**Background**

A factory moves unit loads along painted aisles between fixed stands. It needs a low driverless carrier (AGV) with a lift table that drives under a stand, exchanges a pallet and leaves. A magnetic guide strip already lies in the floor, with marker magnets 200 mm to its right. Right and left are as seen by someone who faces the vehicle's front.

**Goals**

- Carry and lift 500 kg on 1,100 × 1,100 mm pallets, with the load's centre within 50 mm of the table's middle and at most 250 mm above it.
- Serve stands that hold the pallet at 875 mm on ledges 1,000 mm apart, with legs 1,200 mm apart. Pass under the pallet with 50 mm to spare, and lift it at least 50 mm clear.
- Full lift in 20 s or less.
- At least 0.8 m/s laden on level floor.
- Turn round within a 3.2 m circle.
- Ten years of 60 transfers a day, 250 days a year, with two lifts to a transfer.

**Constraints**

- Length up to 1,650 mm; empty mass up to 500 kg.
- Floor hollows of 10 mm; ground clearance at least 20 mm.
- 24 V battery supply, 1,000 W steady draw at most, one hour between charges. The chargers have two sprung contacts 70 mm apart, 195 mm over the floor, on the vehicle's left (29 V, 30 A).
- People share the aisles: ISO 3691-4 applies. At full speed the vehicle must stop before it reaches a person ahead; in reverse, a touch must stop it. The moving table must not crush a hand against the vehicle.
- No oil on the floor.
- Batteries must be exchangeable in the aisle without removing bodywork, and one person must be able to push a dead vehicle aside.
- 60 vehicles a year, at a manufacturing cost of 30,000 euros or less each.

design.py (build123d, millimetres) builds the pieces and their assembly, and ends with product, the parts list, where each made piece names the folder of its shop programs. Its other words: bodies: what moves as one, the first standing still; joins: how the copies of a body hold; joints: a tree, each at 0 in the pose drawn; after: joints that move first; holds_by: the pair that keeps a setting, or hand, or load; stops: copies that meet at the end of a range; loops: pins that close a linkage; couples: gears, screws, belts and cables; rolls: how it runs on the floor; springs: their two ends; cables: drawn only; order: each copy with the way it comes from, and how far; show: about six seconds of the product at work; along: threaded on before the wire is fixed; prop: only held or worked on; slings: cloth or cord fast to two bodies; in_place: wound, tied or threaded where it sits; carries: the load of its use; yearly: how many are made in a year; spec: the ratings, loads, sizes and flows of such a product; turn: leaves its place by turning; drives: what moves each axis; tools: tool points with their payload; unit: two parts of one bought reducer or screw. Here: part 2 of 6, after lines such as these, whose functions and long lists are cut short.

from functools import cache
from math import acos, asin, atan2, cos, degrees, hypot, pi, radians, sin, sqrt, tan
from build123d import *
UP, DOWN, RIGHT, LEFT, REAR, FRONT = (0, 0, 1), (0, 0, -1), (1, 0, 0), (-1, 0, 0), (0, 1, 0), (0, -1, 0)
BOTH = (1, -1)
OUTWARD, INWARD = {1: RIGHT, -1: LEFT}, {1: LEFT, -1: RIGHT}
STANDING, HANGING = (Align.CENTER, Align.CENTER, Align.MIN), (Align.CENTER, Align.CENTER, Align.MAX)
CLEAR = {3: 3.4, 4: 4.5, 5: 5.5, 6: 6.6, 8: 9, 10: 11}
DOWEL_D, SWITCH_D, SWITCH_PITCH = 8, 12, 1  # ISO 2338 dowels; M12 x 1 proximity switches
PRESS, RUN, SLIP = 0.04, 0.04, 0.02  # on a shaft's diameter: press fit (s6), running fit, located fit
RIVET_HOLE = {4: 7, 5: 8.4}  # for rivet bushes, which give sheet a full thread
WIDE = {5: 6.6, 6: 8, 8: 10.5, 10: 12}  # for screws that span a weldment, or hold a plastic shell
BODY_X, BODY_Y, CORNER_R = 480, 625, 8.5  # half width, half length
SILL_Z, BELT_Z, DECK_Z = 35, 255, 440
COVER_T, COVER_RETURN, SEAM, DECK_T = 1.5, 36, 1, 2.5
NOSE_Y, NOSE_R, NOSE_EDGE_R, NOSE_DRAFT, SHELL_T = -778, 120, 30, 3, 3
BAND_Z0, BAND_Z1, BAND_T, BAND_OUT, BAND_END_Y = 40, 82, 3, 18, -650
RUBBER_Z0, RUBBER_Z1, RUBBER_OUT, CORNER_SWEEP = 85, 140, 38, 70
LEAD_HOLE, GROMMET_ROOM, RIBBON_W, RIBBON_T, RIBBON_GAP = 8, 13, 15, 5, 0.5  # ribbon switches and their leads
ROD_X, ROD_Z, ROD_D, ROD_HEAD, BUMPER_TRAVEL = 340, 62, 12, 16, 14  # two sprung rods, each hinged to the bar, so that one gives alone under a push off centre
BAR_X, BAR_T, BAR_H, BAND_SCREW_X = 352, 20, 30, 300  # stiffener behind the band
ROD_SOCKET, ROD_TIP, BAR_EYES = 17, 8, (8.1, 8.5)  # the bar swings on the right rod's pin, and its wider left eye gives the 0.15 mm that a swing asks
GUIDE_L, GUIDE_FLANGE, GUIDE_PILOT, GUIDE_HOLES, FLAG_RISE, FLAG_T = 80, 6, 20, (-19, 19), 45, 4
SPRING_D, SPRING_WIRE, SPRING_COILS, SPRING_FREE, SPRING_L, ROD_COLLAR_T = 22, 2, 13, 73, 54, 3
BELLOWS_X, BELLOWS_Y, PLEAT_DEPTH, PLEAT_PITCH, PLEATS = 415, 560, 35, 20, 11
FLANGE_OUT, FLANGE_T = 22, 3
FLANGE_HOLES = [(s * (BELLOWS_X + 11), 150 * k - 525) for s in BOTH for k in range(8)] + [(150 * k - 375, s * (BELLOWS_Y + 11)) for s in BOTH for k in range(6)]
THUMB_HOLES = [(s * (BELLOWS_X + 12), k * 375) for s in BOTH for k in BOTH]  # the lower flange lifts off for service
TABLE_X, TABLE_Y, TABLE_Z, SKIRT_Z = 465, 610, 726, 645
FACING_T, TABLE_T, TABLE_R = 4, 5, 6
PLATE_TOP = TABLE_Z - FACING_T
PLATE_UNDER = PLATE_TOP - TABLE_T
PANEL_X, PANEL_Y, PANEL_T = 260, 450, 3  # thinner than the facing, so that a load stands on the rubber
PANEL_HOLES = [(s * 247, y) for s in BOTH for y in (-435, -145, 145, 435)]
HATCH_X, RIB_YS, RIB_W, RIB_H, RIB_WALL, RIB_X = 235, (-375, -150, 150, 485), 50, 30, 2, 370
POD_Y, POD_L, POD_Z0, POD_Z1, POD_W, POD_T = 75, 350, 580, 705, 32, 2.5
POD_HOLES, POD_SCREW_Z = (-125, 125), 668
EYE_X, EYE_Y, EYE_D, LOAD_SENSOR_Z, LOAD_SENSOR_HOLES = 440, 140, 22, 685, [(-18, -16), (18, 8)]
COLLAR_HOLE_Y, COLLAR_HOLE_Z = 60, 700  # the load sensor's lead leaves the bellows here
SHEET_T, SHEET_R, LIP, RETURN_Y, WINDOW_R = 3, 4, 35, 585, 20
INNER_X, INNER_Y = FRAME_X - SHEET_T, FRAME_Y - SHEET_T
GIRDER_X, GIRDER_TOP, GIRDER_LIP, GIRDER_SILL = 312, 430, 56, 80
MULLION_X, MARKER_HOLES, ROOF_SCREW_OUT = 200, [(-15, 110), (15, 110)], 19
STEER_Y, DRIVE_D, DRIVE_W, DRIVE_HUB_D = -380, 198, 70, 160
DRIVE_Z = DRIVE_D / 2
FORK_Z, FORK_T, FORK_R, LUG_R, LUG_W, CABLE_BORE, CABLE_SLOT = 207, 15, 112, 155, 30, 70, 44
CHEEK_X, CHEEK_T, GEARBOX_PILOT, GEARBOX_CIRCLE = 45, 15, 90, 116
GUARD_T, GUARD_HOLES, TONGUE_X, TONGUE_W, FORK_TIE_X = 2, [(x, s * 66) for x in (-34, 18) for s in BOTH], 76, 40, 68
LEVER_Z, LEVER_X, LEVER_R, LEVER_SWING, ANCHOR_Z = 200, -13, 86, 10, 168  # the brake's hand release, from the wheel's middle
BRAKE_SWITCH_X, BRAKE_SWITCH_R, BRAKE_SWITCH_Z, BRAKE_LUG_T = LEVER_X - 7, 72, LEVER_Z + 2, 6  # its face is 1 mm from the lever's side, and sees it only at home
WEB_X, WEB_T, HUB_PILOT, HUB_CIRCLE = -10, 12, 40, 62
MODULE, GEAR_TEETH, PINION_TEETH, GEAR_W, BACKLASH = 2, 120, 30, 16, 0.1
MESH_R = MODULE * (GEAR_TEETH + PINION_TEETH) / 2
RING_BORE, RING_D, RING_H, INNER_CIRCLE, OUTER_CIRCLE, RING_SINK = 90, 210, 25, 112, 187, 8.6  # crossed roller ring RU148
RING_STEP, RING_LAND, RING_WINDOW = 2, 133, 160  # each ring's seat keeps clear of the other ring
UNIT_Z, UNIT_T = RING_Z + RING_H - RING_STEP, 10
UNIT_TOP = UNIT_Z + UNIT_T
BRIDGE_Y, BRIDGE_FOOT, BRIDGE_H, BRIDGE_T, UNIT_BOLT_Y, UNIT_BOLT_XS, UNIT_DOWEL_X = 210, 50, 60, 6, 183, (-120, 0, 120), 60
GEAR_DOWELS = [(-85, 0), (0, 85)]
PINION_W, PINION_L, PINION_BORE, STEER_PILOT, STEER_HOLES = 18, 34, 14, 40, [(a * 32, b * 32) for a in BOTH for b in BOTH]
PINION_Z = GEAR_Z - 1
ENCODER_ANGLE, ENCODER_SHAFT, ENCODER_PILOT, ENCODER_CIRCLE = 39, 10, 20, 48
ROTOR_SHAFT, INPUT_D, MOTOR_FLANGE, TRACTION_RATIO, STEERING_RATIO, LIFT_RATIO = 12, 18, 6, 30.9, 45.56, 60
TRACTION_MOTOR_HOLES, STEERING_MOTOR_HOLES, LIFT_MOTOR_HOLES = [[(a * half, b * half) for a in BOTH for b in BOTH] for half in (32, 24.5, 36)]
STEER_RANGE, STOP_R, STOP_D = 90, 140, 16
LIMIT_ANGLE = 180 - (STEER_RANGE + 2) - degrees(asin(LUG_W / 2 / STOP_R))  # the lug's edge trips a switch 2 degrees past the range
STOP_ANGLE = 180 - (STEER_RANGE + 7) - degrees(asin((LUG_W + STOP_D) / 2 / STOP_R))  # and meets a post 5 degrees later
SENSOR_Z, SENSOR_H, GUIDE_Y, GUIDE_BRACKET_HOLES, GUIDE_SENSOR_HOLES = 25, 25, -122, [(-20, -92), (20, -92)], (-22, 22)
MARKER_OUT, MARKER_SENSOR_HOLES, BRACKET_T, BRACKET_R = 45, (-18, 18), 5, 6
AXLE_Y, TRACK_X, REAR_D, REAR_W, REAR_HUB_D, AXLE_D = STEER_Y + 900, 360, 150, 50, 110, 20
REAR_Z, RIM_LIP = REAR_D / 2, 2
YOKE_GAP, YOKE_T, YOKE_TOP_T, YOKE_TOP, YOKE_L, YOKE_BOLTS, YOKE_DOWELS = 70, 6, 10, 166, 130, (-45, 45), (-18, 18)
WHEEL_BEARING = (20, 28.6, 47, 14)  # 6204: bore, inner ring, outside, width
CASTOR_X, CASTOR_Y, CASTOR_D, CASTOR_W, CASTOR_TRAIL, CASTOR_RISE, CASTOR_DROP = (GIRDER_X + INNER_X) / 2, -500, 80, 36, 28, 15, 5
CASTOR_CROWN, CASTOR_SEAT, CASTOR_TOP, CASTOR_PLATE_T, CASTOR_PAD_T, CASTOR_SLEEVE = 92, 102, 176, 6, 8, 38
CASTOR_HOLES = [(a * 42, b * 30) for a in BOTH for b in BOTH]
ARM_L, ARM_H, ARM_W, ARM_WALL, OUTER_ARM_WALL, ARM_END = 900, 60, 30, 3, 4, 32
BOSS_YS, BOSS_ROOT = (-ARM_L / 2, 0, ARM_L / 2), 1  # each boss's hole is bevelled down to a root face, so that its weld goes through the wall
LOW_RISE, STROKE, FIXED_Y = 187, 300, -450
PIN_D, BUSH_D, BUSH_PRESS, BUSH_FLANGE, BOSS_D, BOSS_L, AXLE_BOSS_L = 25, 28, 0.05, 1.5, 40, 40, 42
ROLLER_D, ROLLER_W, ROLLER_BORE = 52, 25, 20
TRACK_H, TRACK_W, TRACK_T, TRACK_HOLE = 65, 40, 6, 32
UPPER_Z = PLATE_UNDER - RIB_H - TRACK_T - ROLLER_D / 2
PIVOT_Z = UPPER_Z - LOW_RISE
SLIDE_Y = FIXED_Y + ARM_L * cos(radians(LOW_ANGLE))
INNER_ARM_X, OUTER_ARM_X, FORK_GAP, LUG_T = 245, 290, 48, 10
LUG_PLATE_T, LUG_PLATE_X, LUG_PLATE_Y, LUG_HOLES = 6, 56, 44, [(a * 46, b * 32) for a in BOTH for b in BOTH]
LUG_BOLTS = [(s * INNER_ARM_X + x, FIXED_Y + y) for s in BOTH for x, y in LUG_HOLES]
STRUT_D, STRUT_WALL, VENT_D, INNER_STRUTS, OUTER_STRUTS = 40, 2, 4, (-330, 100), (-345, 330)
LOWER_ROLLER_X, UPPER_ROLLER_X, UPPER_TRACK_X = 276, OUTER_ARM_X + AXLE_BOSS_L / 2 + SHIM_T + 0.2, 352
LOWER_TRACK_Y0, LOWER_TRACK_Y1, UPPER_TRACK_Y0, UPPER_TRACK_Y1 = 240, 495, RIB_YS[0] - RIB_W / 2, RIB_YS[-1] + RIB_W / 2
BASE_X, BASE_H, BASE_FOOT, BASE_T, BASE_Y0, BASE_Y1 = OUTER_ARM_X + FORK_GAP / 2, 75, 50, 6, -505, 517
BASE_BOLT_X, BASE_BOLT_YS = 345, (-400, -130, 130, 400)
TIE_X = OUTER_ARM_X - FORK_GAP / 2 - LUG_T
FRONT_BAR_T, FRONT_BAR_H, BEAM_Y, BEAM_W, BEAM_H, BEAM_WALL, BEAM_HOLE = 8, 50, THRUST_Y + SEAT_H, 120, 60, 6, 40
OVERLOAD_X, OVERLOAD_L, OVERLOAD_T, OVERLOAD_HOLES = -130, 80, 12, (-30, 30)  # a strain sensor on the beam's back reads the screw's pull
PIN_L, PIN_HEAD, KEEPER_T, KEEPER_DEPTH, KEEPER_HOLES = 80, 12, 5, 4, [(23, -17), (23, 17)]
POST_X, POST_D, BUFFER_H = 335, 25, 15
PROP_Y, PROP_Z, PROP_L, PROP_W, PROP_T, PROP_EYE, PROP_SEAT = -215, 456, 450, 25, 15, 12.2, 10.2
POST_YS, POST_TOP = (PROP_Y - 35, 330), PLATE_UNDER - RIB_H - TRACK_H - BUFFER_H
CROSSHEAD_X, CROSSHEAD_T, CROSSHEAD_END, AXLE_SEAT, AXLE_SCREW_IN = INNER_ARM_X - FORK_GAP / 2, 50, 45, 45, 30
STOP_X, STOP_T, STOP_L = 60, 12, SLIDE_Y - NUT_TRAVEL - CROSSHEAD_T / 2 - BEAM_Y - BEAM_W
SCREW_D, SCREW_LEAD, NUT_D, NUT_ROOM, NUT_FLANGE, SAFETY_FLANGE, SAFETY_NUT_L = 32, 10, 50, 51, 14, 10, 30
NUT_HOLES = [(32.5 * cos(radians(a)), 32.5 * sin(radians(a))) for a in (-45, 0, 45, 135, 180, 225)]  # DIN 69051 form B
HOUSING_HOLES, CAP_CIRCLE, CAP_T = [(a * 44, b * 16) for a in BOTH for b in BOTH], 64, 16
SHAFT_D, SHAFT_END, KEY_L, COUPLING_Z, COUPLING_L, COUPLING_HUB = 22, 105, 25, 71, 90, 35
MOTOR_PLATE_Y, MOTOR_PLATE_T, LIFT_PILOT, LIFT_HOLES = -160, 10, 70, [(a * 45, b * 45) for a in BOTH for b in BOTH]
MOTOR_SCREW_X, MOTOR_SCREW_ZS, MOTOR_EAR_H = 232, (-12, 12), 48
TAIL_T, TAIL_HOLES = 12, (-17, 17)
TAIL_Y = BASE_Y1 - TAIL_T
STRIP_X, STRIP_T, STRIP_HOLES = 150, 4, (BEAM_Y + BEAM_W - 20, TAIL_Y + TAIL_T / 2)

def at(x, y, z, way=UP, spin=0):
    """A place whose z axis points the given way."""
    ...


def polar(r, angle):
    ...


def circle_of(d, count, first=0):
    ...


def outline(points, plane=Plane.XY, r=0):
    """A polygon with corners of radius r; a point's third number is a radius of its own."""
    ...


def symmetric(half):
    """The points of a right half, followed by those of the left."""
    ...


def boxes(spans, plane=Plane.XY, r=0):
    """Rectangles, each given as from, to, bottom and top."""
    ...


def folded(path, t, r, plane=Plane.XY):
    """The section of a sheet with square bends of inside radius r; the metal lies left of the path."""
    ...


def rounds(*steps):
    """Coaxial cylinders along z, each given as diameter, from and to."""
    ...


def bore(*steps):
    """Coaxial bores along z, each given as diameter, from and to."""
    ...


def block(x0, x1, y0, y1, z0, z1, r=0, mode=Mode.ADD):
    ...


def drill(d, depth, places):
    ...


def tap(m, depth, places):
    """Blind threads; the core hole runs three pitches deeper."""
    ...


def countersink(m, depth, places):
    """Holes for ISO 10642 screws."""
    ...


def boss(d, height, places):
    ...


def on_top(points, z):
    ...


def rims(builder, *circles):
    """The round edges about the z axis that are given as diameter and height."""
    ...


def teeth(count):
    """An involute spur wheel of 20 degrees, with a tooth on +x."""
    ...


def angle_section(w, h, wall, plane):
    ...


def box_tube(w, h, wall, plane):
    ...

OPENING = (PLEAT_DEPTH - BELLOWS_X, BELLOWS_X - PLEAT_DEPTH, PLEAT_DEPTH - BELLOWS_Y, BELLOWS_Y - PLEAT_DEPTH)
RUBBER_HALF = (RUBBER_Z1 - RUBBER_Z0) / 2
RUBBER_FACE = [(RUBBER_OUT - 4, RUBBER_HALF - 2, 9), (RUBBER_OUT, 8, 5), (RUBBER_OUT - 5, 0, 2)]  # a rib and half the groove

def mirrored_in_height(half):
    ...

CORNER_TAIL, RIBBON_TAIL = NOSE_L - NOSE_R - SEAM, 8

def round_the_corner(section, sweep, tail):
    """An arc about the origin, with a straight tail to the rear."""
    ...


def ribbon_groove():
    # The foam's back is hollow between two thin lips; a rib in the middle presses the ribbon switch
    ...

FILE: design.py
@cache
def make_corner_bumper():
    """It carries the side rubber's ribs round the nose."""
    inside = NOSE_R - COVER_T
    section = outline(mirrored_in_height([(NOSE_R, RUBBER_HALF), *[(inside + u, v, r) for u, v, r in RUBBER_FACE]]), Plane.XZ)
    with BuildPart() as p:
        add(round_the_corner(section, CORNER_SWEEP, CORNER_TAIL))
        add(ribbon_groove(), mode=Mode.SUBTRACT)
    return p.part


@cache
def make_corner_switch():
    return round_the_corner(boxes([(NOSE_R, NOSE_R + RIBBON_T, -RIBBON_W / 2, RIBBON_W / 2)], Plane.XZ), CORNER_SWEEP - 5, RIBBON_TAIL)


def make_front_bumper():
    with BuildPart() as p:
        x, back = BODY_X + BAND_OUT, BAND_END_Y - NOSE_Y + BAND_OUT
        extrude(folded([(-x, back), (-x, 0), (x, 0), (x, back)], BAND_T, NOSE_R + BAND_OUT - BAND_T, Plane.XY.offset(BAND_Z0 - ROD_Z)), BAND_Z1 - BAND_Z0)
        drill(CLEAR[6], BAND_T, [at(s * BAND_SCREW_X, 0, 0, FRONT) for s in BOTH])
    return p.part


def make_bumper_bar():
    with BuildPart() as p:
        block(-BAR_X, BAR_X, 0, BAR_T, -BAR_H / 2, BAR_H / 2)
        drill(ROD_SOCKET, BAR_T, [at(s * ROD_X, 0, 0, FRONT) for s in BOTH])
        for s, eye in zip(BOTH, BAR_EYES):
            drill(eye, BAR_H, [at(s * ROD_X, BAR_T / 2, BAR_H / 2)])
        drill(6, BAR_T, [at(s * BAND_SCREW_X, 0, 0, FRONT) for s in BOTH])
    return p.part


BAND_Y = NOSE_Y - BAND_OUT
BAR_Y = BAND_Y + BAND_T + BAR_T / 2
ROD_L = -INNER_Y - BAR_Y + ROD_TIP
ROD_SHOULDER, ROD_COLLAR = SHEET_T + GUIDE_L + BUMPER_TRAVEL, SHEET_T + GUIDE_L + SPRING_L
BAR_SWING = degrees(atan2(BUMPER_TRAVEL, 2 * ROD_X))


@cache
def make_bumper_rod():
    with BuildPart() as p:
        rounds((ROD_D - 2 * RUN, 0, ROD_SHOULDER), (ROD_HEAD, ROD_SHOULDER, ROD_L), (SPRING_D, ROD_COLLAR, ROD_COLLAR + ROD_COLLAR_T))
        chamfer(rims(p, (ROD_D - 2 * RUN, 0), (ROD_HEAD, ROD_L)), 0.5)
        tap(6, 14, [at(0, 0, 0, DOWN)])
        drill(DOWEL_D, ROD_HEAD, [at(0, ROD_HEAD / 2, ROD_L - ROD_TIP, REAR)])
    return p.part


@cache
def make_bumper_guide():
    with BuildPart() as p:
        rounds((GUIDE_PILOT - 0.2, 0.5 - SHEET_T, 0), (50, 0, GUIDE_FLANGE), (26, GUIDE_FLANGE, GUIDE_L))
        bore((ROD_D, -SHEET_T, GUIDE_L))
        chamfer(rims(p, (GUIDE_PILOT - 0.2, 0.5 - SHEET_T), (26, GUIDE_L), (ROD_D, GUIDE_L)), 0.5)
        drill(CLEAR[5], GUIDE_FLANGE, [at(x, 0, GUIDE_FLANGE) for x in GUIDE_HOLES])
    return p.part


@cache
def make_bumper_spring():
    # The coils are drawn as their envelope
    with BuildPart() as p:
        rounds((SPRING_D, 0, SPRING_L))
        bore((SPRING_D - 2 * SPRING_WIRE, 0, SPRING_L))
    return p.part


@cache
def make_bumper_flag():
    with BuildPart() as p:
        block(-11, 11, -16, FLAG_RISE + 13, 0, FLAG_T, r=8)
        drill(CLEAR[6], FLAG_T, [at(0, 0, FLAG_T)])
    return p.part


# Table and bellows

BELLOWS_Z = DECK_Z + FLANGE_T
BELLOWS_H = PLATE_UNDER - FLANGE_T - BELLOWS_Z


def make_bellows():
    """Heat-welded pleats between two flat cuffs, with a plain collar behind the table's edge."""
    cloth, root = 1.5, PLEAT_DEPTH - 5
    folds = [(cloth + k * PLEAT_PITCH / 2, 0 if k % 2 else root) for k in range(2 * PLEATS + 1)]
    skins = ((folds + [(BELLOWS_H - cloth, root)], Mode.ADD), ([(z, inset + 5) for z, inset in folds] + [(folds[-1][0] + 2, root + cloth), (BELLOWS_H - cloth, root + cloth)], Mode.SUBTRACT))
    with BuildPart() as p:
        for rows, mode in skins:
            loft([boxes([(inset - BELLOWS_X, BELLOWS_X - inset, inset - BELLOWS_Y, BELLOWS_Y - inset)], Plane.XY.offset(z)) for z, inset in rows], ruled=True, mode=mode)
        for z in (0, BELLOWS_H - cloth):
            block(-BELLOWS_X, BELLOWS_X, -BELLOWS_Y, BELLOWS_Y, z, z + cloth)
            block(*OPENING, z, z + cloth, mode=Mode.SUBTRACT)
        drill(10, 4, [at(BELLOWS_X - root + 1, COLLAR_HOLE_Y, COLLAR_HOLE_Z - BELLOWS_Z, RIGHT)])
    return p.part


def bellows_flange(holes):
    block(-BELLOWS_X - FLANGE_OUT, BELLOWS_X + FLANGE_OUT, -BELLOWS_Y - FLANGE_OUT, BELLOWS_Y + FLANGE_OUT, 0, FLANGE_T, r=8)
    block(*OPENING, 0, FLANGE_T, r=3, mode=Mode.SUBTRACT)
    drill(CLEAR[5], FLANGE_T, on_top(holes, FLANGE_T))


def make_bellows_flange():
    with BuildPart() as p:
        bellows_flange(FLANGE_HOLES)
    return p.part


def make_lower_flange():
    with BuildPart() as p:
        bellows_flange(THUMB_HOLES)
    return p.part


def make_table():
    bend, skirt = TABLE_T + TABLE_R, SKIRT_Z - PLATE_TOP
    with BuildPart() as p:
        for plane, half, length in ((Plane.XZ, TABLE_X, TABLE_Y), (Plane.YZ, TABLE_Y, TABLE_X)):
            extrude(folded([(half, skirt), (half, 0), (-half, 0), (-half, skirt)], TABLE_T, TABLE_R, plane), length - bend, both=True)
            extrude(boxes([(s * half, s * (half - TABLE_T), skirt, -bend) for s in BOTH], plane), length - TABLE_T - 0.3, both=True)
        hatches = [(-HATCH_X, HATCH_X, y0 + RIB_W / 2 + 2, min(y1 - RIB_W / 2 - 2, PANEL_Y - 28)) for y0, y1 in zip(RIB_YS, RIB_YS[1:])]  # under the panel
        extrude(boxes(hatches, r=30), -TABLE_T, mode=Mode.SUBTRACT)
        drill(5, TABLE_T, on_top(FLANGE_HOLES, 0))
        drill(3, TABLE_T, on_top(PANEL_HOLES, 0))
        drill(6, TABLE_T, on_top(LUG_BOLTS, 0))
        drill(EYE_D, TABLE_T, [at(EYE_X, EYE_Y, 0)])
        drill(CLEAR[5], TABLE_T, [at(TABLE_X, POD_Y + y, POD_SCREW_Z - PLATE_TOP, RIGHT) for y in POD_HOLES])
    return p.part


def make_facing():
    edge = TABLE_T + TABLE_R - 3
    with BuildPart() as p:
        block(edge - TABLE_X, TABLE_X - edge, edge - TABLE_Y, TABLE_Y - edge, 0, FACING_T, r=3)
        block(-PANEL_X - SEAM, PANEL_X + SEAM, -PANEL_Y - SEAM, PANEL_Y + SEAM, 0, FACING_T, r=5, mode=Mode.SUBTRACT)
        drill(EYE_D, FACING_T, [at(EYE_X, EYE_Y, FACING_T)])
    return p.part


def make_panel():
    with BuildPart() as p:
        block(-PANEL_X, PANEL_X, -PANEL_Y, PANEL_Y, 0, PANEL_T, r=5)
        countersink(3, PANEL_T, on_top(PANEL_HOLES, PANEL_T))
    return p.part


@cache
def make_table_rib():
    with BuildPart() as p:
        extrude(box_tube(RIB_W, RIB_H, RIB_WALL, Plane.YZ), RIB_X, both=True)
    return p.part


def make_pod():
    half, bend, height = POD_L / 2, 2 * POD_T, POD_Z1 - POD_Z0
    with BuildPart() as p:
        extrude(folded([(-POD_W, -half), (0, -half), (0, half), (-POD_W, half)], POD_T, POD_T, Plane.XY.offset(bend)), height - bend)
        extrude(folded([(-POD_W, 0), (0, 0), (0, bend + 1)], POD_T, POD_T, Plane.XZ), half - bend, both=True)
        drill(RIVET_HOLE[5], POD_T, [at(0, y, POD_SCREW_Z - POD_Z0, RIGHT) for y in POD_HOLES])
        countersink(3, POD_T, [at(0, EYE_Y - POD_Y + y, LOAD_SENSOR_Z - POD_Z0 + z, RIGHT) for y, z in LOAD_SENSOR_HOLES])
    return p.part


# Steered drive wheel

INNER_HOLES, OUTER_HOLES = circle_of(INNER_CIRCLE, 12, 15), circle_of(OUTER_CIRCLE, 12, 30)
INNER_BOLTS, OUTER_BOLTS = INNER_HOLES[1:6:2] + INNER_HOLES[6:11:2], OUTER_HOLES[::2]  # six each, clear of the fork's cable slot
GEARBOX_BOLTS, HUB_BOLTS = circle_of(GEARBOX_CIRCLE, 6), circle_of(HUB_CIRCLE, 6)
UNIT_BOLTS = [(x, s * UNIT_BOLT_Y) for s in BOTH for x in UNIT_BOLT_XS]
UNIT_DOWELS = [(s * UNIT_DOWEL_X, -s * UNIT_BOLT_Y) for s in BOTH]
STEER_STOPS = [polar(STOP_R, s * STOP_ANGLE) for s in BOTH]
STEER_LIMITS = [polar(STOP_R, s * LIMIT_ANGLE) for s in BOTH]
ENCODER_AT = polar(MESH_R, ENCODER_ANGLE)
ENCODER_HOLES = circle_of(ENCODER_CIRCLE, 3, 90)
RING_SEAT, GEAR_SPIGOT = RING_D + 0.1, RING_BORE - 0.05
PINION_KEY, KEYWAY_R = 5, PINION_BORE / 2 + 2.3  # DIN 6885
STEER_STOP_L = UNIT_Z - FORK_Z - 2


def moved(points, by):
    return [(x + by[0], y + by[1]) for x, y in points]


def make_unit_plate():
    with BuildPart() as p:
        extrude(outline([(-140, -205), (140, -205), (200, -50), (200, 50), (140, 205), (-140, 205), (-125, 0, 60)], r=10), UNIT_T)
        bore((RING_WINDOW, 0, UNIT_T), (RING_SEAT, 0, RING_STEP))
        drill(8, UNIT_T, on_top(OUTER_BOLTS, UNIT_T))
        drill(CLEAR[8], UNIT_T, on_top(STEER_STOPS, UNIT_T))
        drill(10, UNIT_T, on_top(UNIT_BOLTS, UNIT_T))
        drill(DOWEL_D, UNIT_T, on_top(UNIT_DOWELS, UNIT_T))
        drill(SWITCH_D, UNIT_T, on_top(STEER_LIMITS, UNIT_T))
        drill(STEER_PILOT, UNIT_T, [at(MESH_R, 0, UNIT_T)])
        drill(6, UNIT_T, on_top(moved(STEER_HOLES, (MESH_R, 0)), UNIT_T))
        drill(ENCODER_PILOT, UNIT_T, [at(*ENCODER_AT, UNIT_T)])
        drill(4, UNIT_T, on_top(moved(ENCODER_HOLES, ENCODER_AT), UNIT_T))
    return p.part


LAND_Z = GEAR_W + RING_STEP


def make_steering_gear():
    top = LAND_Z + 4
    with BuildPart() as p:
        extrude(teeth(GEAR_TEETH), GEAR_W)
        rounds((RING_LAND, GEAR_W, LAND_Z), (GEAR_SPIGOT, LAND_Z, top))
        bore((CABLE_BORE, 0, top))
        chamfer(rims(p, (GEAR_SPIGOT, top), (CABLE_BORE, top), (CABLE_BORE, 0)), 1)
        drill(CLEAR[8], LAND_Z, on_top(INNER_BOLTS, LAND_Z))
        drill(DOWEL_D, GEAR_W, on_top(GEAR_DOWELS, GEAR_W))
    return p.part


def make_steering_pinion():
    with BuildPart() as p:
        extrude(teeth(PINION_TEETH), PINION_W)
        rounds((32, PINION_W, PINION_L))
        bore((PINION_BORE, 0, PINION_L))
        chamfer(rims(p, (32, PINION_L), (PINION_BORE, PINION_L), (PINION_BORE, 0)), 0.5)
        block(0, KEYWAY_R, -PINION_KEY / 2, PINION_KEY / 2, 0, PINION_L, mode=Mode.SUBTRACT)
    return p.part


SET_SCREW_Z = PINION_L - 8


def make_encoder_pinion():
    with BuildPart() as p:
        extrude(teeth(PINION_TEETH), PINION_W)
        rounds((32, PINION_W, PINION_L))
        bore((ENCODER_SHAFT, 0, PINION_L))
        chamfer(rims(p, (32, PINION_L), (ENCODER_SHAFT, PINION_L), (ENCODER_SHAFT, 0)), 0.5)
        drill(5, 16, [at(16, 0, SET_SCREW_Z, RIGHT)])
    return p.part


def make_fork_plate():
    with BuildPart() as p:
        with BuildSketch():
            Circle(FORK_R)
            add(boxes([(-LUG_R, 0, -LUG_W / 2, LUG_W / 2)], r=3))
            Circle(CABLE_BORE / 2, mode=Mode.SUBTRACT)
            add(boxes([(0, FORK_R, -CABLE_SLOT / 2, CABLE_SLOT / 2)]), mode=Mode.SUBTRACT)
        extrude(amount=FORK_T)
        drill(8, FORK_T, on_top(INNER_BOLTS, FORK_T))
        drill(DOWEL_D, FORK_T, on_top(GEAR_DOWELS, FORK_T))
        drill(5, FORK_T, on_top(GUIDE_BRACKET_HOLES + GUARD_HOLES, FORK_T))
    return p.part


def make_cable_guard():
    """Floors the steering bore and the fork's slot over the tyre; the cables lie on it and are tied to its tongue."""
    half = [(TONGUE_X, TONGUE_W / 2), (36, TONGUE_W / 2), (36, 76), (-44, 76)]
    with BuildPart() as p:
        extrude(outline(mirrored_in_height(half), r=3), -GUARD_T)
        drill(CLEAR[5], GUARD_T, on_top(GUARD_HOLES, 0))
    return p.part


def make_fork_tie():
    loop = lambda t: outline(symmetric([(TONGUE_W / 2 + t, -GUARD_T - t), (TONGUE_W / 2 + t, 5 + t), (4, 11.6 + t)]), Plane.YZ)
    with BuildPart() as p:
        extrude(loop(1.2), 2.4, both=True)
        extrude(loop(0), 2.4, both=True, mode=Mode.SUBTRACT)
    return p.part


def make_fork_cheek():
    top = FORK_Z - DRIVE_Z
    with BuildPart() as p:
        extrude(outline(symmetric([(72, -72, 70), (80, top), (CABLE_SLOT / 2, top), (CABLE_SLOT / 2, top - 22, 8)])), CHEEK_T)
        bore((GEARBOX_PILOT, 0, CHEEK_T))
        drill(8, CHEEK_T, on_top(GEARBOX_BOLTS, CHEEK_T))
    return p.part


def hub_rim(builder, d, half):
    """The rim that the tyre is bonded to; the mould closes on its two lips."""
    rounds((d, -half, half))
    chamfer(rims(builder, (d, -half), (d, half)), 0.5)


def make_drive_hub():
    half, rim = DRIVE_W / 2 + RIM_LIP, DRIVE_HUB_D - 14
    with BuildPart() as p:
        hub_rim(p, DRIVE_HUB_D, half)
        bore((HUB_PILOT, -half, half), (rim, WEB_X, half), (rim, -half, WEB_X - WEB_T))
        chamfer(rims(p, (HUB_PILOT, WEB_X)), 1)
        fillet(rims(p, (rim, WEB_X), (rim, WEB_X - WEB_T)), 1.2)
        drill(CLEAR[8], WEB_T, on_top(HUB_BOLTS, WEB_X))
    return p.part


def tyre(builder, d, width, hub):
    rounds((d, -width / 2, width / 2))
    fillet(builder.edges().filter_by(GeomType.CIRCLE), 5)
    bore((hub, -width / 2, width / 2))


def make_drive_tyre():
    with BuildPart() as p:
        tyre(p, DRIVE_D, DRIVE_W, DRIVE_HUB_D)
    return p.part


@cache
def make_steering_stop():
    with BuildPart() as p:
        rounds((STOP_D, -STEER_STOP_L, 0))
        chamfer(rims(p, (STOP_D, -STEER_STOP_L), (STOP_D, 0)), 0.5)
        tap(8, 18, [at(0, 0, 0)])
    return p.part


def make_guide_bracket():
    drop = SENSOR_Z + SENSOR_H - FORK_Z
    with BuildPart() as p:
        extrude(folded([(42, 0), (0, 0), (0, drop + BRACKET_T), (-42, drop + BRACKET_T)], BRACKET_T, BRACKET_R, Plane.YZ), 34, both=True)
        drill(CLEAR[5], BRACKET_T, [at(x, y - GUIDE_Y, 0) for x, y in GUIDE_BRACKET_HOLES])
        drill(CLEAR[4], BRACKET_T, [at(x, -26, drop + BRACKET_T) for x in GUIDE_SENSOR_HOLES])
    return p.part


def make_marker_bracket():
    rise = MARKER_HOLES[0][1] - SENSOR_Z - SENSOR_H
    with BuildPart() as p:
        extrude(folded([(-MARKER_OUT, 0), (0, 0), (0, rise + 12)], BRACKET_T, BRACKET_R, Plane.YZ), 28, both=True)
        drill(CLEAR[5], BRACKET_T, [at(x, 0, rise, REAR) for x, z in MARKER_HOLES])
        drill(CLEAR[4], BRACKET_T, [at(x, 15 - MARKER_OUT, BRACKET_T) for x in MARKER_SENSOR_HOLES])
    return p.part


# Bought parts of the drive unit. The traction set lies along z, from the wheel's middle outward.

GEARBOX_FACE = CHEEK_X + CHEEK_T
TRACTION_STACK = (GEARBOX_FACE + 25, GEARBOX_FACE + 120, GEARBOX_FACE + 152, GEARBOX_FACE + 172)  # ends of gearbox, motor, brake, encoder


def flatted(d, z0, z1, mode=Mode.ADD):
    """A round with a flat 1 deep on +x."""
    with BuildSketch(Plane.XY.offset(z0)) as s:
        Circle(d / 2)
        add(boxes([(d / 2 - 1, d, -d, d)]), mode=Mode.SUBTRACT)
    extrude(s.sketch, z1 - z0, mode=mode)


def make_rotor(d, z0, z1, end):
    """A motor's shaft from its flat to its encoder, with the armature between z0 and z1."""
    with BuildPart() as p:
        flatted(ROTOR_SHAFT - SLIP, z0 - 20, z0 - 1)
        rounds((ROTOR_SHAFT, z0 - 1, end - 6), (d, z0 + 15, z1 - 15))
    return p.part


def make_input(z0, z1):
    """A gearbox's hollow input shaft with its bearing."""
    with BuildPart() as p:
        rounds((INPUT_D, z0, z1 - 1), (INPUT_D + 8, z1 - 16, z1 - 8))
        flatted(ROTOR_SHAFT, z1 - 21, z1, Mode.SUBTRACT)
    return p.part


def input_room(z0, z1):
    return (INPUT_D + 0.1, z0, z1), (INPUT_D + 8.1, z1 - 16.05, z1 - 7.95)


def motor_case(d, rotor, z0, z1, m, holes):
    """The round case behind a motor's flange, with room for its rotor."""
    rounds((d, z0, z1))
    bore((ROTOR_SHAFT + 0.1, z0, z1), (rotor + 1, z0 + 14.9, z1 - 14.9))
    drill(CLEAR[m], MOTOR_FLANGE, on_top(holes, z0 + MOTOR_FLANGE))


def make_traction_gearbox():
    with BuildPart() as p:
        rounds((GEARBOX_PILOT - 0.1, 1, GEARBOX_FACE), (134, GEARBOX_FACE, GEARBOX_FACE + 10), (100, GEARBOX_FACE + 10, TRACTION_STACK[0]))
        bore((50.1, 1, 41), *input_room(41, TRACTION_STACK[0]))
        chamfer(rims(p, (GEARBOX_PILOT - 0.1, 1)), 1)
        drill(CLEAR[8], 10, on_top(GEARBOX_BOLTS, GEARBOX_FACE + 10))
        tap(4, 10, on_top(TRACTION_MOTOR_HOLES, TRACTION_STACK[0]))
    return p.part


def make_traction_flange():
    with BuildPart() as p:
        rounds((HUB_PILOT - 0.1, WEB_X - 6, WEB_X), (80, WEB_X, 0.5), (50, 0.5, 40.5))
        drill(8, 10.5, on_top(HUB_BOLTS, 0.5))
    return p.part


def make_traction_motor():
    z0, z1 = TRACTION_STACK[:2]
    with BuildPart() as p:
        rounds((100, z0, z0 + MOTOR_FLANGE))
        block(-20, 20, 33, 58, z0 + 25, z0 + 65, r=3)  # terminal box
        boss(20, 6, [at(0, 58, z0 + 45, REAR)])
        motor_case(82, 52, z0, z1, 4, TRACTION_MOTOR_HOLES)
    return p.part


def brake_body(builder, d, z0, z1):
    rounds((d, z0, z0 + 6), (d - 8, z0 + 6, z0 + 10), (d, z0 + 10, z1))
    chamfer(rims(builder, (d, z1)), 1.5)
    bore((ROTOR_SHAFT + 0.1, z0, z1))


def make_lift_brake():
    with BuildPart() as p:
        brake_body(p, 84, *LIFT_STACK[1:3])
    return p.part


BRAKE_LUG = at(BRAKE_SWITCH_X - 1 - BRAKE_LUG_T, BRAKE_SWITCH_R, BRAKE_SWITCH_Z, LEFT)


def make_traction_brake():
    """It has two pins and two stops for its release lever, a post for the release cable's sheath, and a lug for the switch that watches the lever."""
    z0, x0, x1, top, swing = TRACTION_STACK[1], LEVER_X - 5, LEVER_X + 5, 56, radians(LEVER_SWING)
    with BuildPart() as p:
        brake_body(p, 78, *TRACTION_STACK[1:3])
        boss(6, 19, [at(s * 38, 0, LEVER_Z, OUTWARD[s]) for s in BOTH])
        block(x0, x1, 30, top, LEVER_Z + 3, LEVER_Z + 9)
        block(x0, x1, 30, top, z0, LEVER_Z - top * tan(swing) - 3 / cos(swing))
        block(x0, x1, top - 8, top, ANCHOR_Z, z0)
        block(x0, x1, top - 8, LEVER_R + 7, ANCHOR_Z - 4, ANCHOR_Z)
        drill(5.5, 4, [at(LEVER_X, LEVER_R, ANCHOR_Z)])
        lug = BRAKE_LUG.position.X
        block(lug, x0, top - 12, top, LEVER_Z + 4, LEVER_Z + 9)
        block(lug, lug + BRAKE_LUG_T, top, BRAKE_SWITCH_R + 11, BRAKE_SWITCH_Z - 11, BRAKE_SWITCH_Z + 11)
        drill(SWITCH_D, BRAKE_LUG_T, [BRAKE_LUG])
    return p.part


def make_brake_lever():
    with BuildPart() as p:
        with BuildSketch(Plane.XY.offset(LEVER_Z - 3)) as s:
            Circle(56)
            add(boxes([(LEVER_X - 6, LEVER_X + 6, 0, LEVER_R + 8)], r=3))
            Circle(50, mode=Mode.SUBTRACT)
            add(boxes([(-60, 60, -60, -6)]), mode=Mode.SUBTRACT)
        extrude(s.sketch, 6)
        boss(12, 6, [at(k * 50, 0, LEVER_Z, OUTWARD[k]) for k in BOTH])
        drill(6.1, 10, [at(k * 57, 0, LEVER_Z, OUTWARD[k]) for k in BOTH])
    return p.part


def make_motor_encoder(z0, z1):
    with BuildPart() as p:
        rounds((50, z0, z1))
        fillet(rims(p, (50, z1)), 2)
        boss(12, 12, [at(0, 22, (z0 + z1) / 2, REAR)])
        bore((ROTOR_SHAFT + 0.1, z0, z1 - 5))
    return p.part


def make_slewing_outer():
    with BuildPart() as p:
        rounds((RING_D, 0, RING_H))
        bore((148.1, 0, RING_H), (154.1, 9.9, 15.1))
        chamfer(rims(p, (RING_D, 0), (RING_D, RING_H)), 0.5)
        drill(CLEAR[8], RING_H, on_top(OUTER_HOLES, RING_H))
        drill(14, RING_SINK, [at(x, y, 0, DOWN) for x, y in OUTER_HOLES])
    return p.part


def make_slewing_inner():
    with BuildPart() as p:
        rounds((148, 0, RING_H), (154, 10, 15))
        bore((RING_BORE, 0, RING_H))
        drill(CLEAR[8], RING_H, on_top(INNER_HOLES, RING_H))
        drill(14, RING_SINK, on_top(INNER_HOLES, RING_H))
    return p.part


STEER_STACK = (78, 158, 176)  # tops of gearbox, motor, encoder
SHAFT_TIP = PINION_Z - UNIT_TOP


def make_steering_gearbox():
    top = STEER_STACK[0]
    with BuildPart() as p:
        block(-40, 40, -40, 40, 0, 8, r=6)
        block(-30, 30, -30, 30, top - 14, top, r=7)
        rounds((STEER_PILOT - 0.1, -5, 0), (58, 8, top))
        bore(*input_room(-5, top))
        drill(CLEAR[6], 8, on_top(STEER_HOLES, 8))
        tap(4, 10, on_top(STEERING_MOTOR_HOLES, top))
    return p.part


def make_steering_motor():
    z0, z1, z2 = STEER_STACK
    with BuildPart() as p:
        block(-30, 30, -30, 30, z0, z0 + MOTOR_FLANGE, r=7)
        rounds((50, z1, z2))
        boss(16, 20, [at(22, 0, z0 + 30, RIGHT)])
        motor_case(58, 32, z0, z1, 4, STEERING_MOTOR_HOLES)
        bore((ROTOR_SHAFT + 0.1, z1, z2 - 5))
    return p.part


def make_steering_shaft():
    with BuildPart() as p:
        rounds((PINION_BORE - SLIP, SHAFT_TIP + 0.5, SHAFT_TIP + PINION_L), (18, SHAFT_TIP + PINION_L, 24.5))
        extrude(key_outline(5, Plane.YZ.offset(PINION_BORE / 2 - 3), SHAFT_TIP + PINION_L / 2), 5, mode=Mode.SUBTRACT)
        tap(5, 12, [at(0, 0, SHAFT_TIP + 0.5, DOWN)])
    return p.part


def key_outline(w, plane=Plane.XY, middle=0):
    with BuildSketch(plane) as s:
        with Locations((0, middle)):
            SlotOverall(KEY_L, w, rotation=90)
    return s.sketch


@cache
def make_key(w):
    with BuildPart() as p:
        extrude(key_outline(w, Plane.YZ), w)
    return p.part


def make_angle_encoder():
    with BuildPart() as p:
        rounds((ENCODER_PILOT - 0.1, -5, 0), (58, 0, 5), (36, 5, 52), (12, 52, 64))
        bore((12.1, -5, 20))
        drill(CLEAR[4], 5, on_top(ENCODER_HOLES, 5))
    return p.part


def make_angle_shaft():
    with BuildPart() as p:
        flatted(ENCODER_SHAFT - SLIP, SHAFT_TIP + 10, SHAFT_TIP + PINION_L)
        rounds((12, SHAFT_TIP + PINION_L, 19.5))
    return p.part


@cache
def make_floor_sensor(length, holes):
    with BuildPart() as p:
        block(-length / 2, length / 2, -15, 15, -SENSOR_H, 0, r=3)
        tap(4, 9, [at(x, 0, 0) for x in holes])
        boss(10, 8, [at(length / 2 - 10, 0, 0)])
    return p.part


# Rear wheels

@cache
def make_yoke_top():
    half = YOKE_GAP / 2 + 2 * YOKE_T - 1
    with BuildPart() as p:
        block(-half, half, -YOKE_L / 2, YOKE_L / 2, -YOKE_TOP_T, 0, r=4)
        drill(10, YOKE_TOP_T, [at(0, y, 0) for y in YOKE_BOLTS])
        drill(DOWEL_D, YOKE_TOP_T, [at(0, y, 0) for y in YOKE_DOWELS])
    return p.part


@cache
def make_yoke_cheek():
    top = YOKE_TOP - YOKE_TOP_T - REAR_Z
    with BuildPart() as p:
        extrude(outline(symmetric([(24, -28, 20), (YOKE_L / 2 - 5, top - 25, 10), (YOKE_L / 2 - 5, top)])), YOKE_T)
        bore((AXLE_D, 0, YOKE_T))
    return p.part


SPACER_L, DISTANCE_L = (YOKE_GAP - REAR_W) / 2, REAR_W - 2 * WHEEL_BEARING[3]
AXLE_GRIP, REAR_HUB_BORE, SPACER_BORE = YOKE_GAP + 2 * YOKE_T, 40, AXLE_D + 0.5


@cache
def make_rear_hub():
    half, seat = REAR_W / 2 + RIM_LIP, WHEEL_BEARING[2] - SLIP  # N7
    with BuildPart() as p:
        hub_rim(p, REAR_HUB_D, half)
        bore((REAR_HUB_BORE, -half, half), (seat, DISTANCE_L / 2, half), (seat, -half, -DISTANCE_L / 2))
        chamfer(rims(p, (seat, -half), (seat, half)), 0.8)
    return p.part


@cache
def make_rear_tyre():
    with BuildPart() as p:
        tyre(p, REAR_D, REAR_W, REAR_HUB_D)
    return p.part


@cache
def make_spacer(length):
    with BuildPart() as p:
        rounds((27, 0, length))
        bore((SPACER_BORE, 0, length))
        chamfer(p.edges().filter_by(GeomType.CIRCLE), 0.3)
    return p.part


def make_wheel_spacer():
    return make_spacer(SPACER_L)


def make_distance_tube():
    return make_spacer(DISTANCE_L)


AXLE_FLATS, AXLE_HEAD, AXLE_COLLAR, AXLE_THREAD = 24, 6, 1.5, 27


@cache
def make_rear_axle():
    shank, tip = -AXLE_GRIP + 1, -AXLE_GRIP - AXLE_THREAD
    with BuildPart() as p:
        rounds((29, 0, AXLE_HEAD), (AXLE_D - SLIP, shank, 0), (13, shank - 4, shank), (16, tip, shank - 4))
        chamfer(rims(p, (29, AXLE_HEAD), (AXLE_D - SLIP, shank)), 0.8)
        chamfer(rims(p, (16, tip)), 1.3)
        for s in BOTH:
            block(-20, 20, s * AXLE_FLATS / 2, s * 20, AXLE_COLLAR, AXLE_HEAD, mode=Mode.SUBTRACT)
    return p.part


@cache
def make_bearing_ring(outer):
    d, ring, outside, width = WHEEL_BEARING
    with BuildPart() as p:
        rounds((outside if outer else ring, 0, width))
        bore((ring + 0.1 if outer else d, 0, width))
        chamfer(rims(p, *[(outside if outer else d, z) for z in (0, width)]), 0.6)
    return p.part

# Castors. Their long, soft springs hold 450 N each on a level floor and 600 N at the upper stop. The drive wheel keeps 1200 N empty, and 870 N in a hollow of 15 mm;
# laden it carries 410 kg. Only a load that stands over 290 mm off centre brings a castor onto its stop

CASTOR_UNDER, CASTOR_HEAD = CASTOR_TOP - CASTOR_PLATE_T, CASTOR_TOP + 16


@cache
def make_castor_housing():
    with BuildPart() as p:
        block(-54, 54, -42, 42, CASTOR_UNDER, CASTOR_TOP, r=10)
        rounds((CASTOR_SLEEVE, CASTOR_SEAT + CASTOR_RISE, CASTOR_HEAD))
        bore((25.1, CASTOR_SEAT, CASTOR_HEAD))
        chamfer(rims(p, (CASTOR_SLEEVE, CASTOR_HEAD)), 1)
        drill(CLEAR[8], CASTOR_PLATE_T, on_top(CASTOR_HOLES, CASTOR_TOP))
    return p.part


@cache
def make_castor_stem():
    with BuildPart() as p:
        head = CASTOR_HEAD + CASTOR_DROP
        rounds((66, CASTOR_CROWN + 0.1, CASTOR_SEAT), (25, CASTOR_SEAT, head), (32, head, head + 5))
        bore((40.1, CASTOR_CROWN, CASTOR_CROWN + 8), (50.1, CASTOR_CROWN + 2.9, CASTOR_CROWN + 6.1))
    return p.part


@cache
def make_castor_spring():
    # Wire 5, seven working coils, 113 long when free, drawn as their envelope
    with BuildPart() as p:
        rounds((50, 0, CASTOR_UNDER - CASTOR_SEAT))
        bore((40, 0, CASTOR_UNDER - CASTOR_SEAT))
    return p.part


@cache
def make_castor_fork():
    half, axle, under = CASTOR_W / 2 + 0.5, CASTOR_D / 2, CASTOR_CROWN - 6
    with BuildPart() as p:
        rounds((66, under, CASTOR_CROWN), (40, CASTOR_CROWN, CASTOR_CROWN + 7.9), (50, CASTOR_CROWN + 3, CASTOR_CROWN + 6))
        for x in (half, -half - 5):
            extrude(outline([(-22, under), (CASTOR_TRAIL - 10, axle - 14, 10), (CASTOR_TRAIL + 15, axle - 14, 10), (22, under)], Plane.YZ.offset(x)), 5)
        boss(12, 2 * half + 14, [at(-half - 7, CASTOR_TRAIL, axle, RIGHT)])
    return p.part


@cache
def make_castor_wheel():
    with BuildPart() as p:
        tyre(p, CASTOR_D, CASTOR_W, 12.1)
    return p.part


# Scissor lift. The base's plates have their origin at the height of the lower pivots.

def arm_tube(builder, wall):
    extrude(box_tube(ARM_W, ARM_H, wall, Plane.XZ), ARM_L / 2 + ARM_END, both=True)
    drill(BOSS_D, ARM_W, [at(ARM_W / 2, y, 0, RIGHT) for y in BOSS_YS])
    mouths = builder.edges().filter_by(GeomType.CIRCLE).group_by(Axis.X)
    chamfer(mouths[0] + mouths[-1], wall - BOSS_ROOT)


@cache
def make_arm():
    with BuildPart() as p:
        arm_tube(p, ARM_WALL)
    return p.part


@cache
def make_outer_arm():
    """Its thicker wall takes the moment of the overhung centre pin."""
    with BuildPart() as p:
        arm_tube(p, OUTER_ARM_WALL)
    return p.part


def arm_boss(d, length):
    rounds((BOSS_D - 0.1, -length / 2, length / 2))
    bore((d, -length / 2, length / 2))


@cache
def make_bush_boss():
    with BuildPart() as p:
        arm_boss(BUSH_D, BOSS_L)
        chamfer(p.edges().filter_by(GeomType.CIRCLE), 0.8)
    return p.part


@cache
def make_pin_boss():
    with BuildPart() as p:
        arm_boss(PIN_D, AXLE_BOSS_L)
        chamfer(p.edges().filter_by(GeomType.CIRCLE), 0.8)
    return p.part


def strut(length):
    rounds((STRUT_D, -length / 2, length / 2))
    bore((STRUT_D - 2 * STRUT_WALL, -length / 2, length / 2))
    drill(VENT_D, STRUT_WALL + 1, [at(STRUT_D / 2, 0, 0, RIGHT)])


@cache
def make_inner_strut():
    with BuildPart() as p:
        strut(2 * INNER_ARM_X - ARM_W)
    return p.part


@cache
def make_outer_strut():
    with BuildPart() as p:
        strut(2 * OUTER_ARM_X - ARM_W)
    return p.part


@cache
def make_bush():
    with BuildPart() as p:
        rounds((35, 0, BUSH_FLANGE), (BUSH_D + BUSH_PRESS, -15, 0))
        bore((PIN_D, -15, BUSH_FLANGE))
        chamfer(rims(p, (BUSH_D + BUSH_PRESS, -15)), 0.5)
    return p.part


KEEPER_SLOT = (PIN_HEAD - KEEPER_T - 0.3, PIN_HEAD + 0.1)


@cache
def make_pivot_pin():
    with BuildPart() as p:
        rounds((PIN_D - RUN, 0, PIN_L))
        chamfer(p.edges().filter_by(GeomType.CIRCLE), 1)
        block(PIN_D / 2 - KEEPER_DEPTH, PIN_D, -PIN_D, PIN_D, *KEEPER_SLOT, mode=Mode.SUBTRACT)
    return p.part


@cache
def make_keeper():
    with BuildPart() as p:
        block(PIN_D / 2 - KEEPER_DEPTH + 0.3, 34, -28, 28, 0, KEEPER_T, r=3)
        drill(CLEAR[6], KEEPER_T, on_top(KEEPER_HOLES, KEEPER_T))
    return p.part


CLIP_T, CLIP_GROOVES = 1.2, {20: 19, 25: 23.9}  # DIN 471
CENTRE_GRIP = OUTER_ARM_X + AXLE_BOSS_L / 2 - INNER_ARM_X + FORK_GAP / 2
LOWER_REACH, UPPER_REACH = LOWER_ROLLER_X - CROSSHEAD_X, UPPER_ROLLER_X - OUTER_ARM_X + AXLE_BOSS_L / 2


def clip_end(d, z):
    """A DIN 471 groove at z, and the shaft's end beyond it."""
    rounds((CLIP_GROOVES[d], z, z + 1.5), (d - RUN, z + 1.5, z + 4.5))


@cache
def make_centre_pin():
    with BuildPart() as p:
        rounds((31, -5, 0), (PIN_D + PRESS, 0, AXLE_BOSS_L), (PIN_D - RUN, AXLE_BOSS_L, CENTRE_GRIP))
        clip_end(PIN_D, CENTRE_GRIP)
        chamfer(rims(p, (31, -5), (PIN_D - RUN, CENTRE_GRIP + 4.5)), 0.8)
    return p.part


@cache
def make_lower_axle():
    """It slides through the bushes into the crosshead, where a cross screw holds it; its end is tapped for a puller."""
    end = LOWER_REACH + ROLLER_W
    with BuildPart() as p:
        rounds((PIN_D - RUN, -AXLE_SEAT, LOWER_REACH), (ROLLER_BORE - SLIP, LOWER_REACH, end))
        clip_end(ROLLER_BORE, end)
        chamfer(rims(p, (PIN_D - RUN, -AXLE_SEAT), (ROLLER_BORE - RUN, end + 4.5)), 0.8)
        drill(6, PIN_D, [at(0, PIN_D / 2, -AXLE_SCREW_IN, REAR)])
        tap(6, 10, [at(0, 0, end + 4.5)])
    return p.part


@cache
def make_upper_axle():
    """It is pushed in by hand, with retaining compound, and held between its head and the roller's circlip."""
    end = UPPER_REACH + ROLLER_W
    with BuildPart() as p:
        rounds((31, -5, 0), (PIN_D - RUN, 0, UPPER_REACH), (ROLLER_BORE - SLIP, UPPER_REACH, end))
        clip_end(ROLLER_BORE, end)
        chamfer(rims(p, (31, -5), (PIN_D - RUN, UPPER_REACH), (ROLLER_BORE - RUN, end + 4.5)), 0.8)
    return p.part


@cache
def make_shim(hole, d, t):
    """A pack of DIN 988 shim rings, drawn as one"""
    with BuildPart() as p:
        rounds((d, 0, t))
        bore((hole, 0, t))
    return p.part


@cache
def make_circlip(d):
    with BuildPart() as p:
        with BuildSketch():
            with Locations((-0.5, 0)):
                Circle(CLIP_GROOVES[d] / 2 + 2.1)
            add(boxes([(d / 2 - 2, d / 2 + 3.5, -5, 5)], r=1.5))
            Circle(CLIP_GROOVES[d] / 2, mode=Mode.SUBTRACT)
            add(boxes([(0, d, -1, 1)]), mode=Mode.SUBTRACT)
        extrude(amount=CLIP_T)
        drill(2, CLIP_T, [at(d / 2 + 1.3, s * 3, CLIP_T) for s in BOTH])
    return p.part


@cache
def make_roller_core():
    with BuildPart() as p:
        rounds((42, 0, 3), (27, 3, ROLLER_W - 3), (42, ROLLER_W - 3, ROLLER_W))
        bore((ROLLER_BORE, 0, ROLLER_W))
    return p.part


@cache
def make_roller():
    with BuildPart() as p:
        rounds((ROLLER_D, 0.5, ROLLER_W - 0.5))
        bore((27.1, 0, ROLLER_W), (42.4, 0, 3.1), (42.4, ROLLER_W - 3.1, ROLLER_W))
        chamfer(rims(p, (ROLLER_D, 0.5), (ROLLER_D, ROLLER_W - 0.5)), 1)
    return p.part


def track(length):
    """A channel along y with its back on x = 0, open towards +x."""
    half, t = TRACK_H / 2, TRACK_T
    extrude(outline(mirrored_in_height([(t, half - t), (TRACK_W, half - t), (TRACK_W, half), (0, half)]), Plane.XZ), length / 2, both=True)


LOWER_TRACK_L, LOWER_TRACK_Y = LOWER_TRACK_Y1 - LOWER_TRACK_Y0, (LOWER_TRACK_Y1 + LOWER_TRACK_Y0) / 2
UPPER_TRACK_Y = (UPPER_TRACK_Y0 + UPPER_TRACK_Y1) / 2
TRACK_PLAY = (TRACK_H - 2 * TRACK_T - ROLLER_D) / 2


@cache
def make_lower_track():
    with BuildPart() as p:
        track(LOWER_TRACK_L)
    return p.part


@cache
def make_upper_track():
    with BuildPart() as p:
        track(UPPER_TRACK_Y1 - UPPER_TRACK_Y0)
        drill(TRACK_HOLE, TRACK_T, [at(0, SLIDE_Y - UPPER_TRACK_Y, 0, LEFT)])  # for the roller's circlip
    return p.part


@cache
def make_stop_bar():
    """Meets the crosshead beside the nut, so that an overrun loads no axle or arm."""
    with BuildPart() as p:
        block(-STOP_T / 2, STOP_T / 2, 0, STOP_L, -BEAM_H / 2, BEAM_H / 2)
    return p.part


@cache
def make_table_lug():
    top, half = PLATE_UNDER - LUG_PLATE_T - UPPER_Z, LUG_PLATE_Y - 4
    with BuildPart() as p:
        extrude(outline(mirrored_in_height([(top, half), (-28, 28, 24)])), LUG_T)
        bore((PIN_D, 0, LUG_T))
        drill(6, LUG_T, on_top(KEEPER_HOLES, LUG_T))
    return p.part


@cache
def make_lug_plate():
    """With two lugs it makes a fork that is small enough to be reamed in line; the two forks are screwed under the table with a ground bar through both."""
    with BuildPart() as p:
        block(-LUG_PLATE_X, LUG_PLATE_X, -LUG_PLATE_Y, LUG_PLATE_Y, -LUG_PLATE_T, 0, r=5)
        drill(WIDE[6], LUG_PLATE_T, on_top(LUG_HOLES, 0))
    return p.part


def base_angle():
    """The right-hand angle, with its heel on the y axis."""
    extrude(angle_section(BASE_FOOT, BASE_H, BASE_T, Plane.XZ.offset(-BASE_Y1)), BASE_Y1 - BASE_Y0)
    level = PIVOT_Z - GIRDER_TOP
    drill(PIN_D, BASE_T, [at(BASE_T, FIXED_Y, level, RIGHT)])
    drill(CLEAR[6], BASE_T, [at(BASE_T, TAIL_Y + TAIL_T / 2, level + z, RIGHT) for z in TAIL_HOLES])
    drill(CLEAR[10], BASE_T, [at(BASE_BOLT_X - BASE_X, y, BASE_T) for y in BASE_BOLT_YS])


def make_right_angle():
    with BuildPart() as p:
        base_angle()
        drill(PROP_SEAT, BASE_T, [at(BASE_T, PROP_Y, PROP_Z - GIRDER_TOP, RIGHT)])
    return p.part


def make_left_angle():
    with BuildPart() as p:
        base_angle()
        mirror(about=Plane.XZ, mode=Mode.REPLACE)
    return p.part


def make_thrust_beam():
    with BuildPart() as p:
        extrude(box_tube(BEAM_W, BEAM_H, BEAM_WALL, Plane.YZ), BASE_X, both=True)
        drill(BEAM_HOLE, BEAM_W, [at(0, -BEAM_W / 2, 0, FRONT)])
        drill(6, BEAM_WALL, [at(x, -BEAM_W / 2, z, FRONT) for x, z in HOUSING_HOLES])
        drill(6, BEAM_WALL, [at(OVERLOAD_X + x, BEAM_W / 2, 0, REAR) for x in OVERLOAD_HOLES])
        drill(5, BEAM_WALL, [at(STRIP_X, STRIP_HOLES[0] - BEAM_Y - BEAM_W / 2, BEAM_H / 2)])
    return p.part


def make_overload_sensor():
    """Two feet, and a gauged bridge between them."""
    with BuildPart() as p:
        block(-OVERLOAD_L / 2, OVERLOAD_L / 2, -12, 12, 0, OVERLOAD_T, r=3)
        block(OVERLOAD_HOLES[0] + 10, OVERLOAD_HOLES[1] - 10, -12, 12, 0, 1, mode=Mode.SUBTRACT)
        boss(9, 8, [at(-OVERLOAD_L / 2, 0, OVERLOAD_T / 2, LEFT)])
        drill(CLEAR[6], OVERLOAD_T, [at(x, 0, OVERLOAD_T) for x in OVERLOAD_HOLES])
    return p.part


def make_front_bar():
    with BuildPart() as p:
        block(-BASE_X, BASE_X, 0, FRONT_BAR_T, -FRONT_BAR_H / 2, FRONT_BAR_H / 2)
    return p.part


@cache
def make_tie_bar():
    y0, y1, half = BASE_Y0 + FRONT_BAR_T - FIXED_Y, BEAM_Y - FIXED_Y, BEAM_H / 2
    dip = [(175, half, 10), (135, -3, 15), (75, -3, 15), (45, half, 10)]  # room for the outer strut
    with BuildPart() as p:
        extrude(outline([(y0, -half), (y1, -half), (y1, half), *dip, (y0, half)]), LUG_T)
        bore((PIN_D, 0, LUG_T))
        drill(6, LUG_T, on_top(KEEPER_HOLES, LUG_T))
    return p.part


MOTOR_SCREWS = [(s * MOTOR_SCREW_X, z) for s in BOTH for z in MOTOR_SCREW_ZS]


def make_motor_plate():
    """Its wide holes let a mandrel in the thrust housing centre it before it is screwed tight."""
    end, ear = TIE_X - 8, MOTOR_EAR_H / 2
    with BuildPart() as p:
        extrude(outline(symmetric([(62, -58, 10), (110, -ear, 20), (end, -ear, 4), (end, ear, 4), (110, ear, 20), (62, 58, 10)])), MOTOR_PLATE_T)
        bore((LIFT_PILOT, 0, MOTOR_PLATE_T))
        drill(CLEAR[8], MOTOR_PLATE_T, on_top(LIFT_HOLES, MOTOR_PLATE_T))
        drill(WIDE[8], MOTOR_PLATE_T, on_top(MOTOR_SCREWS, MOTOR_PLATE_T))
    return p.part


@cache
def make_motor_lug():
    with BuildPart() as p:
        block(-16, TIE_X - MOTOR_SCREW_X, -MOTOR_EAR_H / 2, MOTOR_EAR_H / 2, -LUG_T, 0)
        drill(8, LUG_T, [at(0, z, 0) for z in MOTOR_SCREW_ZS])
    return p.part


def make_tail_plate():
    half = BEAM_H / 2
    with BuildPart() as p:
        block(-BASE_X, BASE_X, -half, half, 0, TAIL_T, r=1)
        extrude(boxes([(-125, -8, -18, 18), (8, 125, -18, 18)] + [(s * 175, s * 285, -18, 18) for s in BOTH], r=12), TAIL_T, mode=Mode.SUBTRACT)
        tap(6, 14, [at(s * BASE_X, z, TAIL_T / 2, OUTWARD[s]) for s in BOTH for z in TAIL_HOLES])
        tap(5, 9, [at(STRIP_X, half, TAIL_T / 2, REAR)])
    return p.part


POST_L = POST_TOP - GIRDER_TOP - BASE_T


@cache
def make_rest_post():
    with BuildPart() as p:
        rounds((POST_D, 0, POST_L))
        tap(6, 14, [at(0, 0, POST_L)])
    return p.part


@cache
def make_buffer():
    with BuildPart() as p:
        rounds((POST_D, 0, BUFFER_H), (6, -10, 0))
    return p.part


PROP_X = BASE_X + BASE_T + 0.5


def make_prop():
    half, heel = PROP_W / 2, GIRDER_TOP + BASE_T - PROP_Z
    with BuildPart() as p:
        extrude(outline([(-half, -half, 12), (PROP_L - 45, -half), (PROP_L - 35, heel), (PROP_L, heel, 3), (PROP_L, half, 3), (-half, half, 12)]), PROP_T)
        bore((PROP_EYE, 0, PROP_T))
    return p.part


def make_shoulder_screw():
    with BuildPart() as p:
        rounds((18, 16, 25), (12, 0, 16), (10, -19, 0))
        hex_socket(6, 25, 5)
    return p.part


def crosshead_blank(stock):
    """The plate's outline, with so much to spare at each end."""
    end, x = CROSSHEAD_END / 2, CROSSHEAD_X + stock
    with BuildPart() as p:
        extrude(outline(symmetric([(48, -50, 10), (110, -end, 30), (x, -end), (x, end), (110, end, 30), (48, 50, 10)])), CROSSHEAD_T / 2, both=True)
    return p.part


def make_crosshead():
    """The nut has room in its bore, and finds its place on the screw before it is bolted."""
    end = CROSSHEAD_END / 2
    with BuildPart() as p:
        add(crosshead_blank(0))
        bore((NUT_ROOM, -CROSSHEAD_T / 2, CROSSHEAD_T / 2))
        drill(CLEAR[6], end, [at(s * (CROSSHEAD_X - AXLE_SCREW_IN), -end, 0, FRONT) for s in BOTH])
        tap(8, 18, on_top(NUT_HOLES, CROSSHEAD_T / 2))
        drill(PIN_D, AXLE_SEAT + 0.5, [at(s * CROSSHEAD_X, 0, 0, OUTWARD[s]) for s in BOTH])
        with Locations(*[at(s * (CROSSHEAD_X - AXLE_SEAT - 0.5), 0, 0, INWARD[s]) for s in BOTH]):
            Cone(PIN_D / 2, 0.1, 0.297 * PIN_D, align=STANDING, mode=Mode.SUBTRACT)
    return p.part


def make_ball_nut():
    with BuildPart() as p:
        rounds((80, 0, NUT_FLANGE), (NUT_D - 0.1, -76, 0))
        block(-50, 50, -31, 31, -76, NUT_FLANGE, mode=Mode.INTERSECT)
        bore((SCREW_D + 0.1, -76, NUT_FLANGE))
        drill(CLEAR[8], NUT_FLANGE, on_top(NUT_HOLES, NUT_FLANGE))
    return p.part
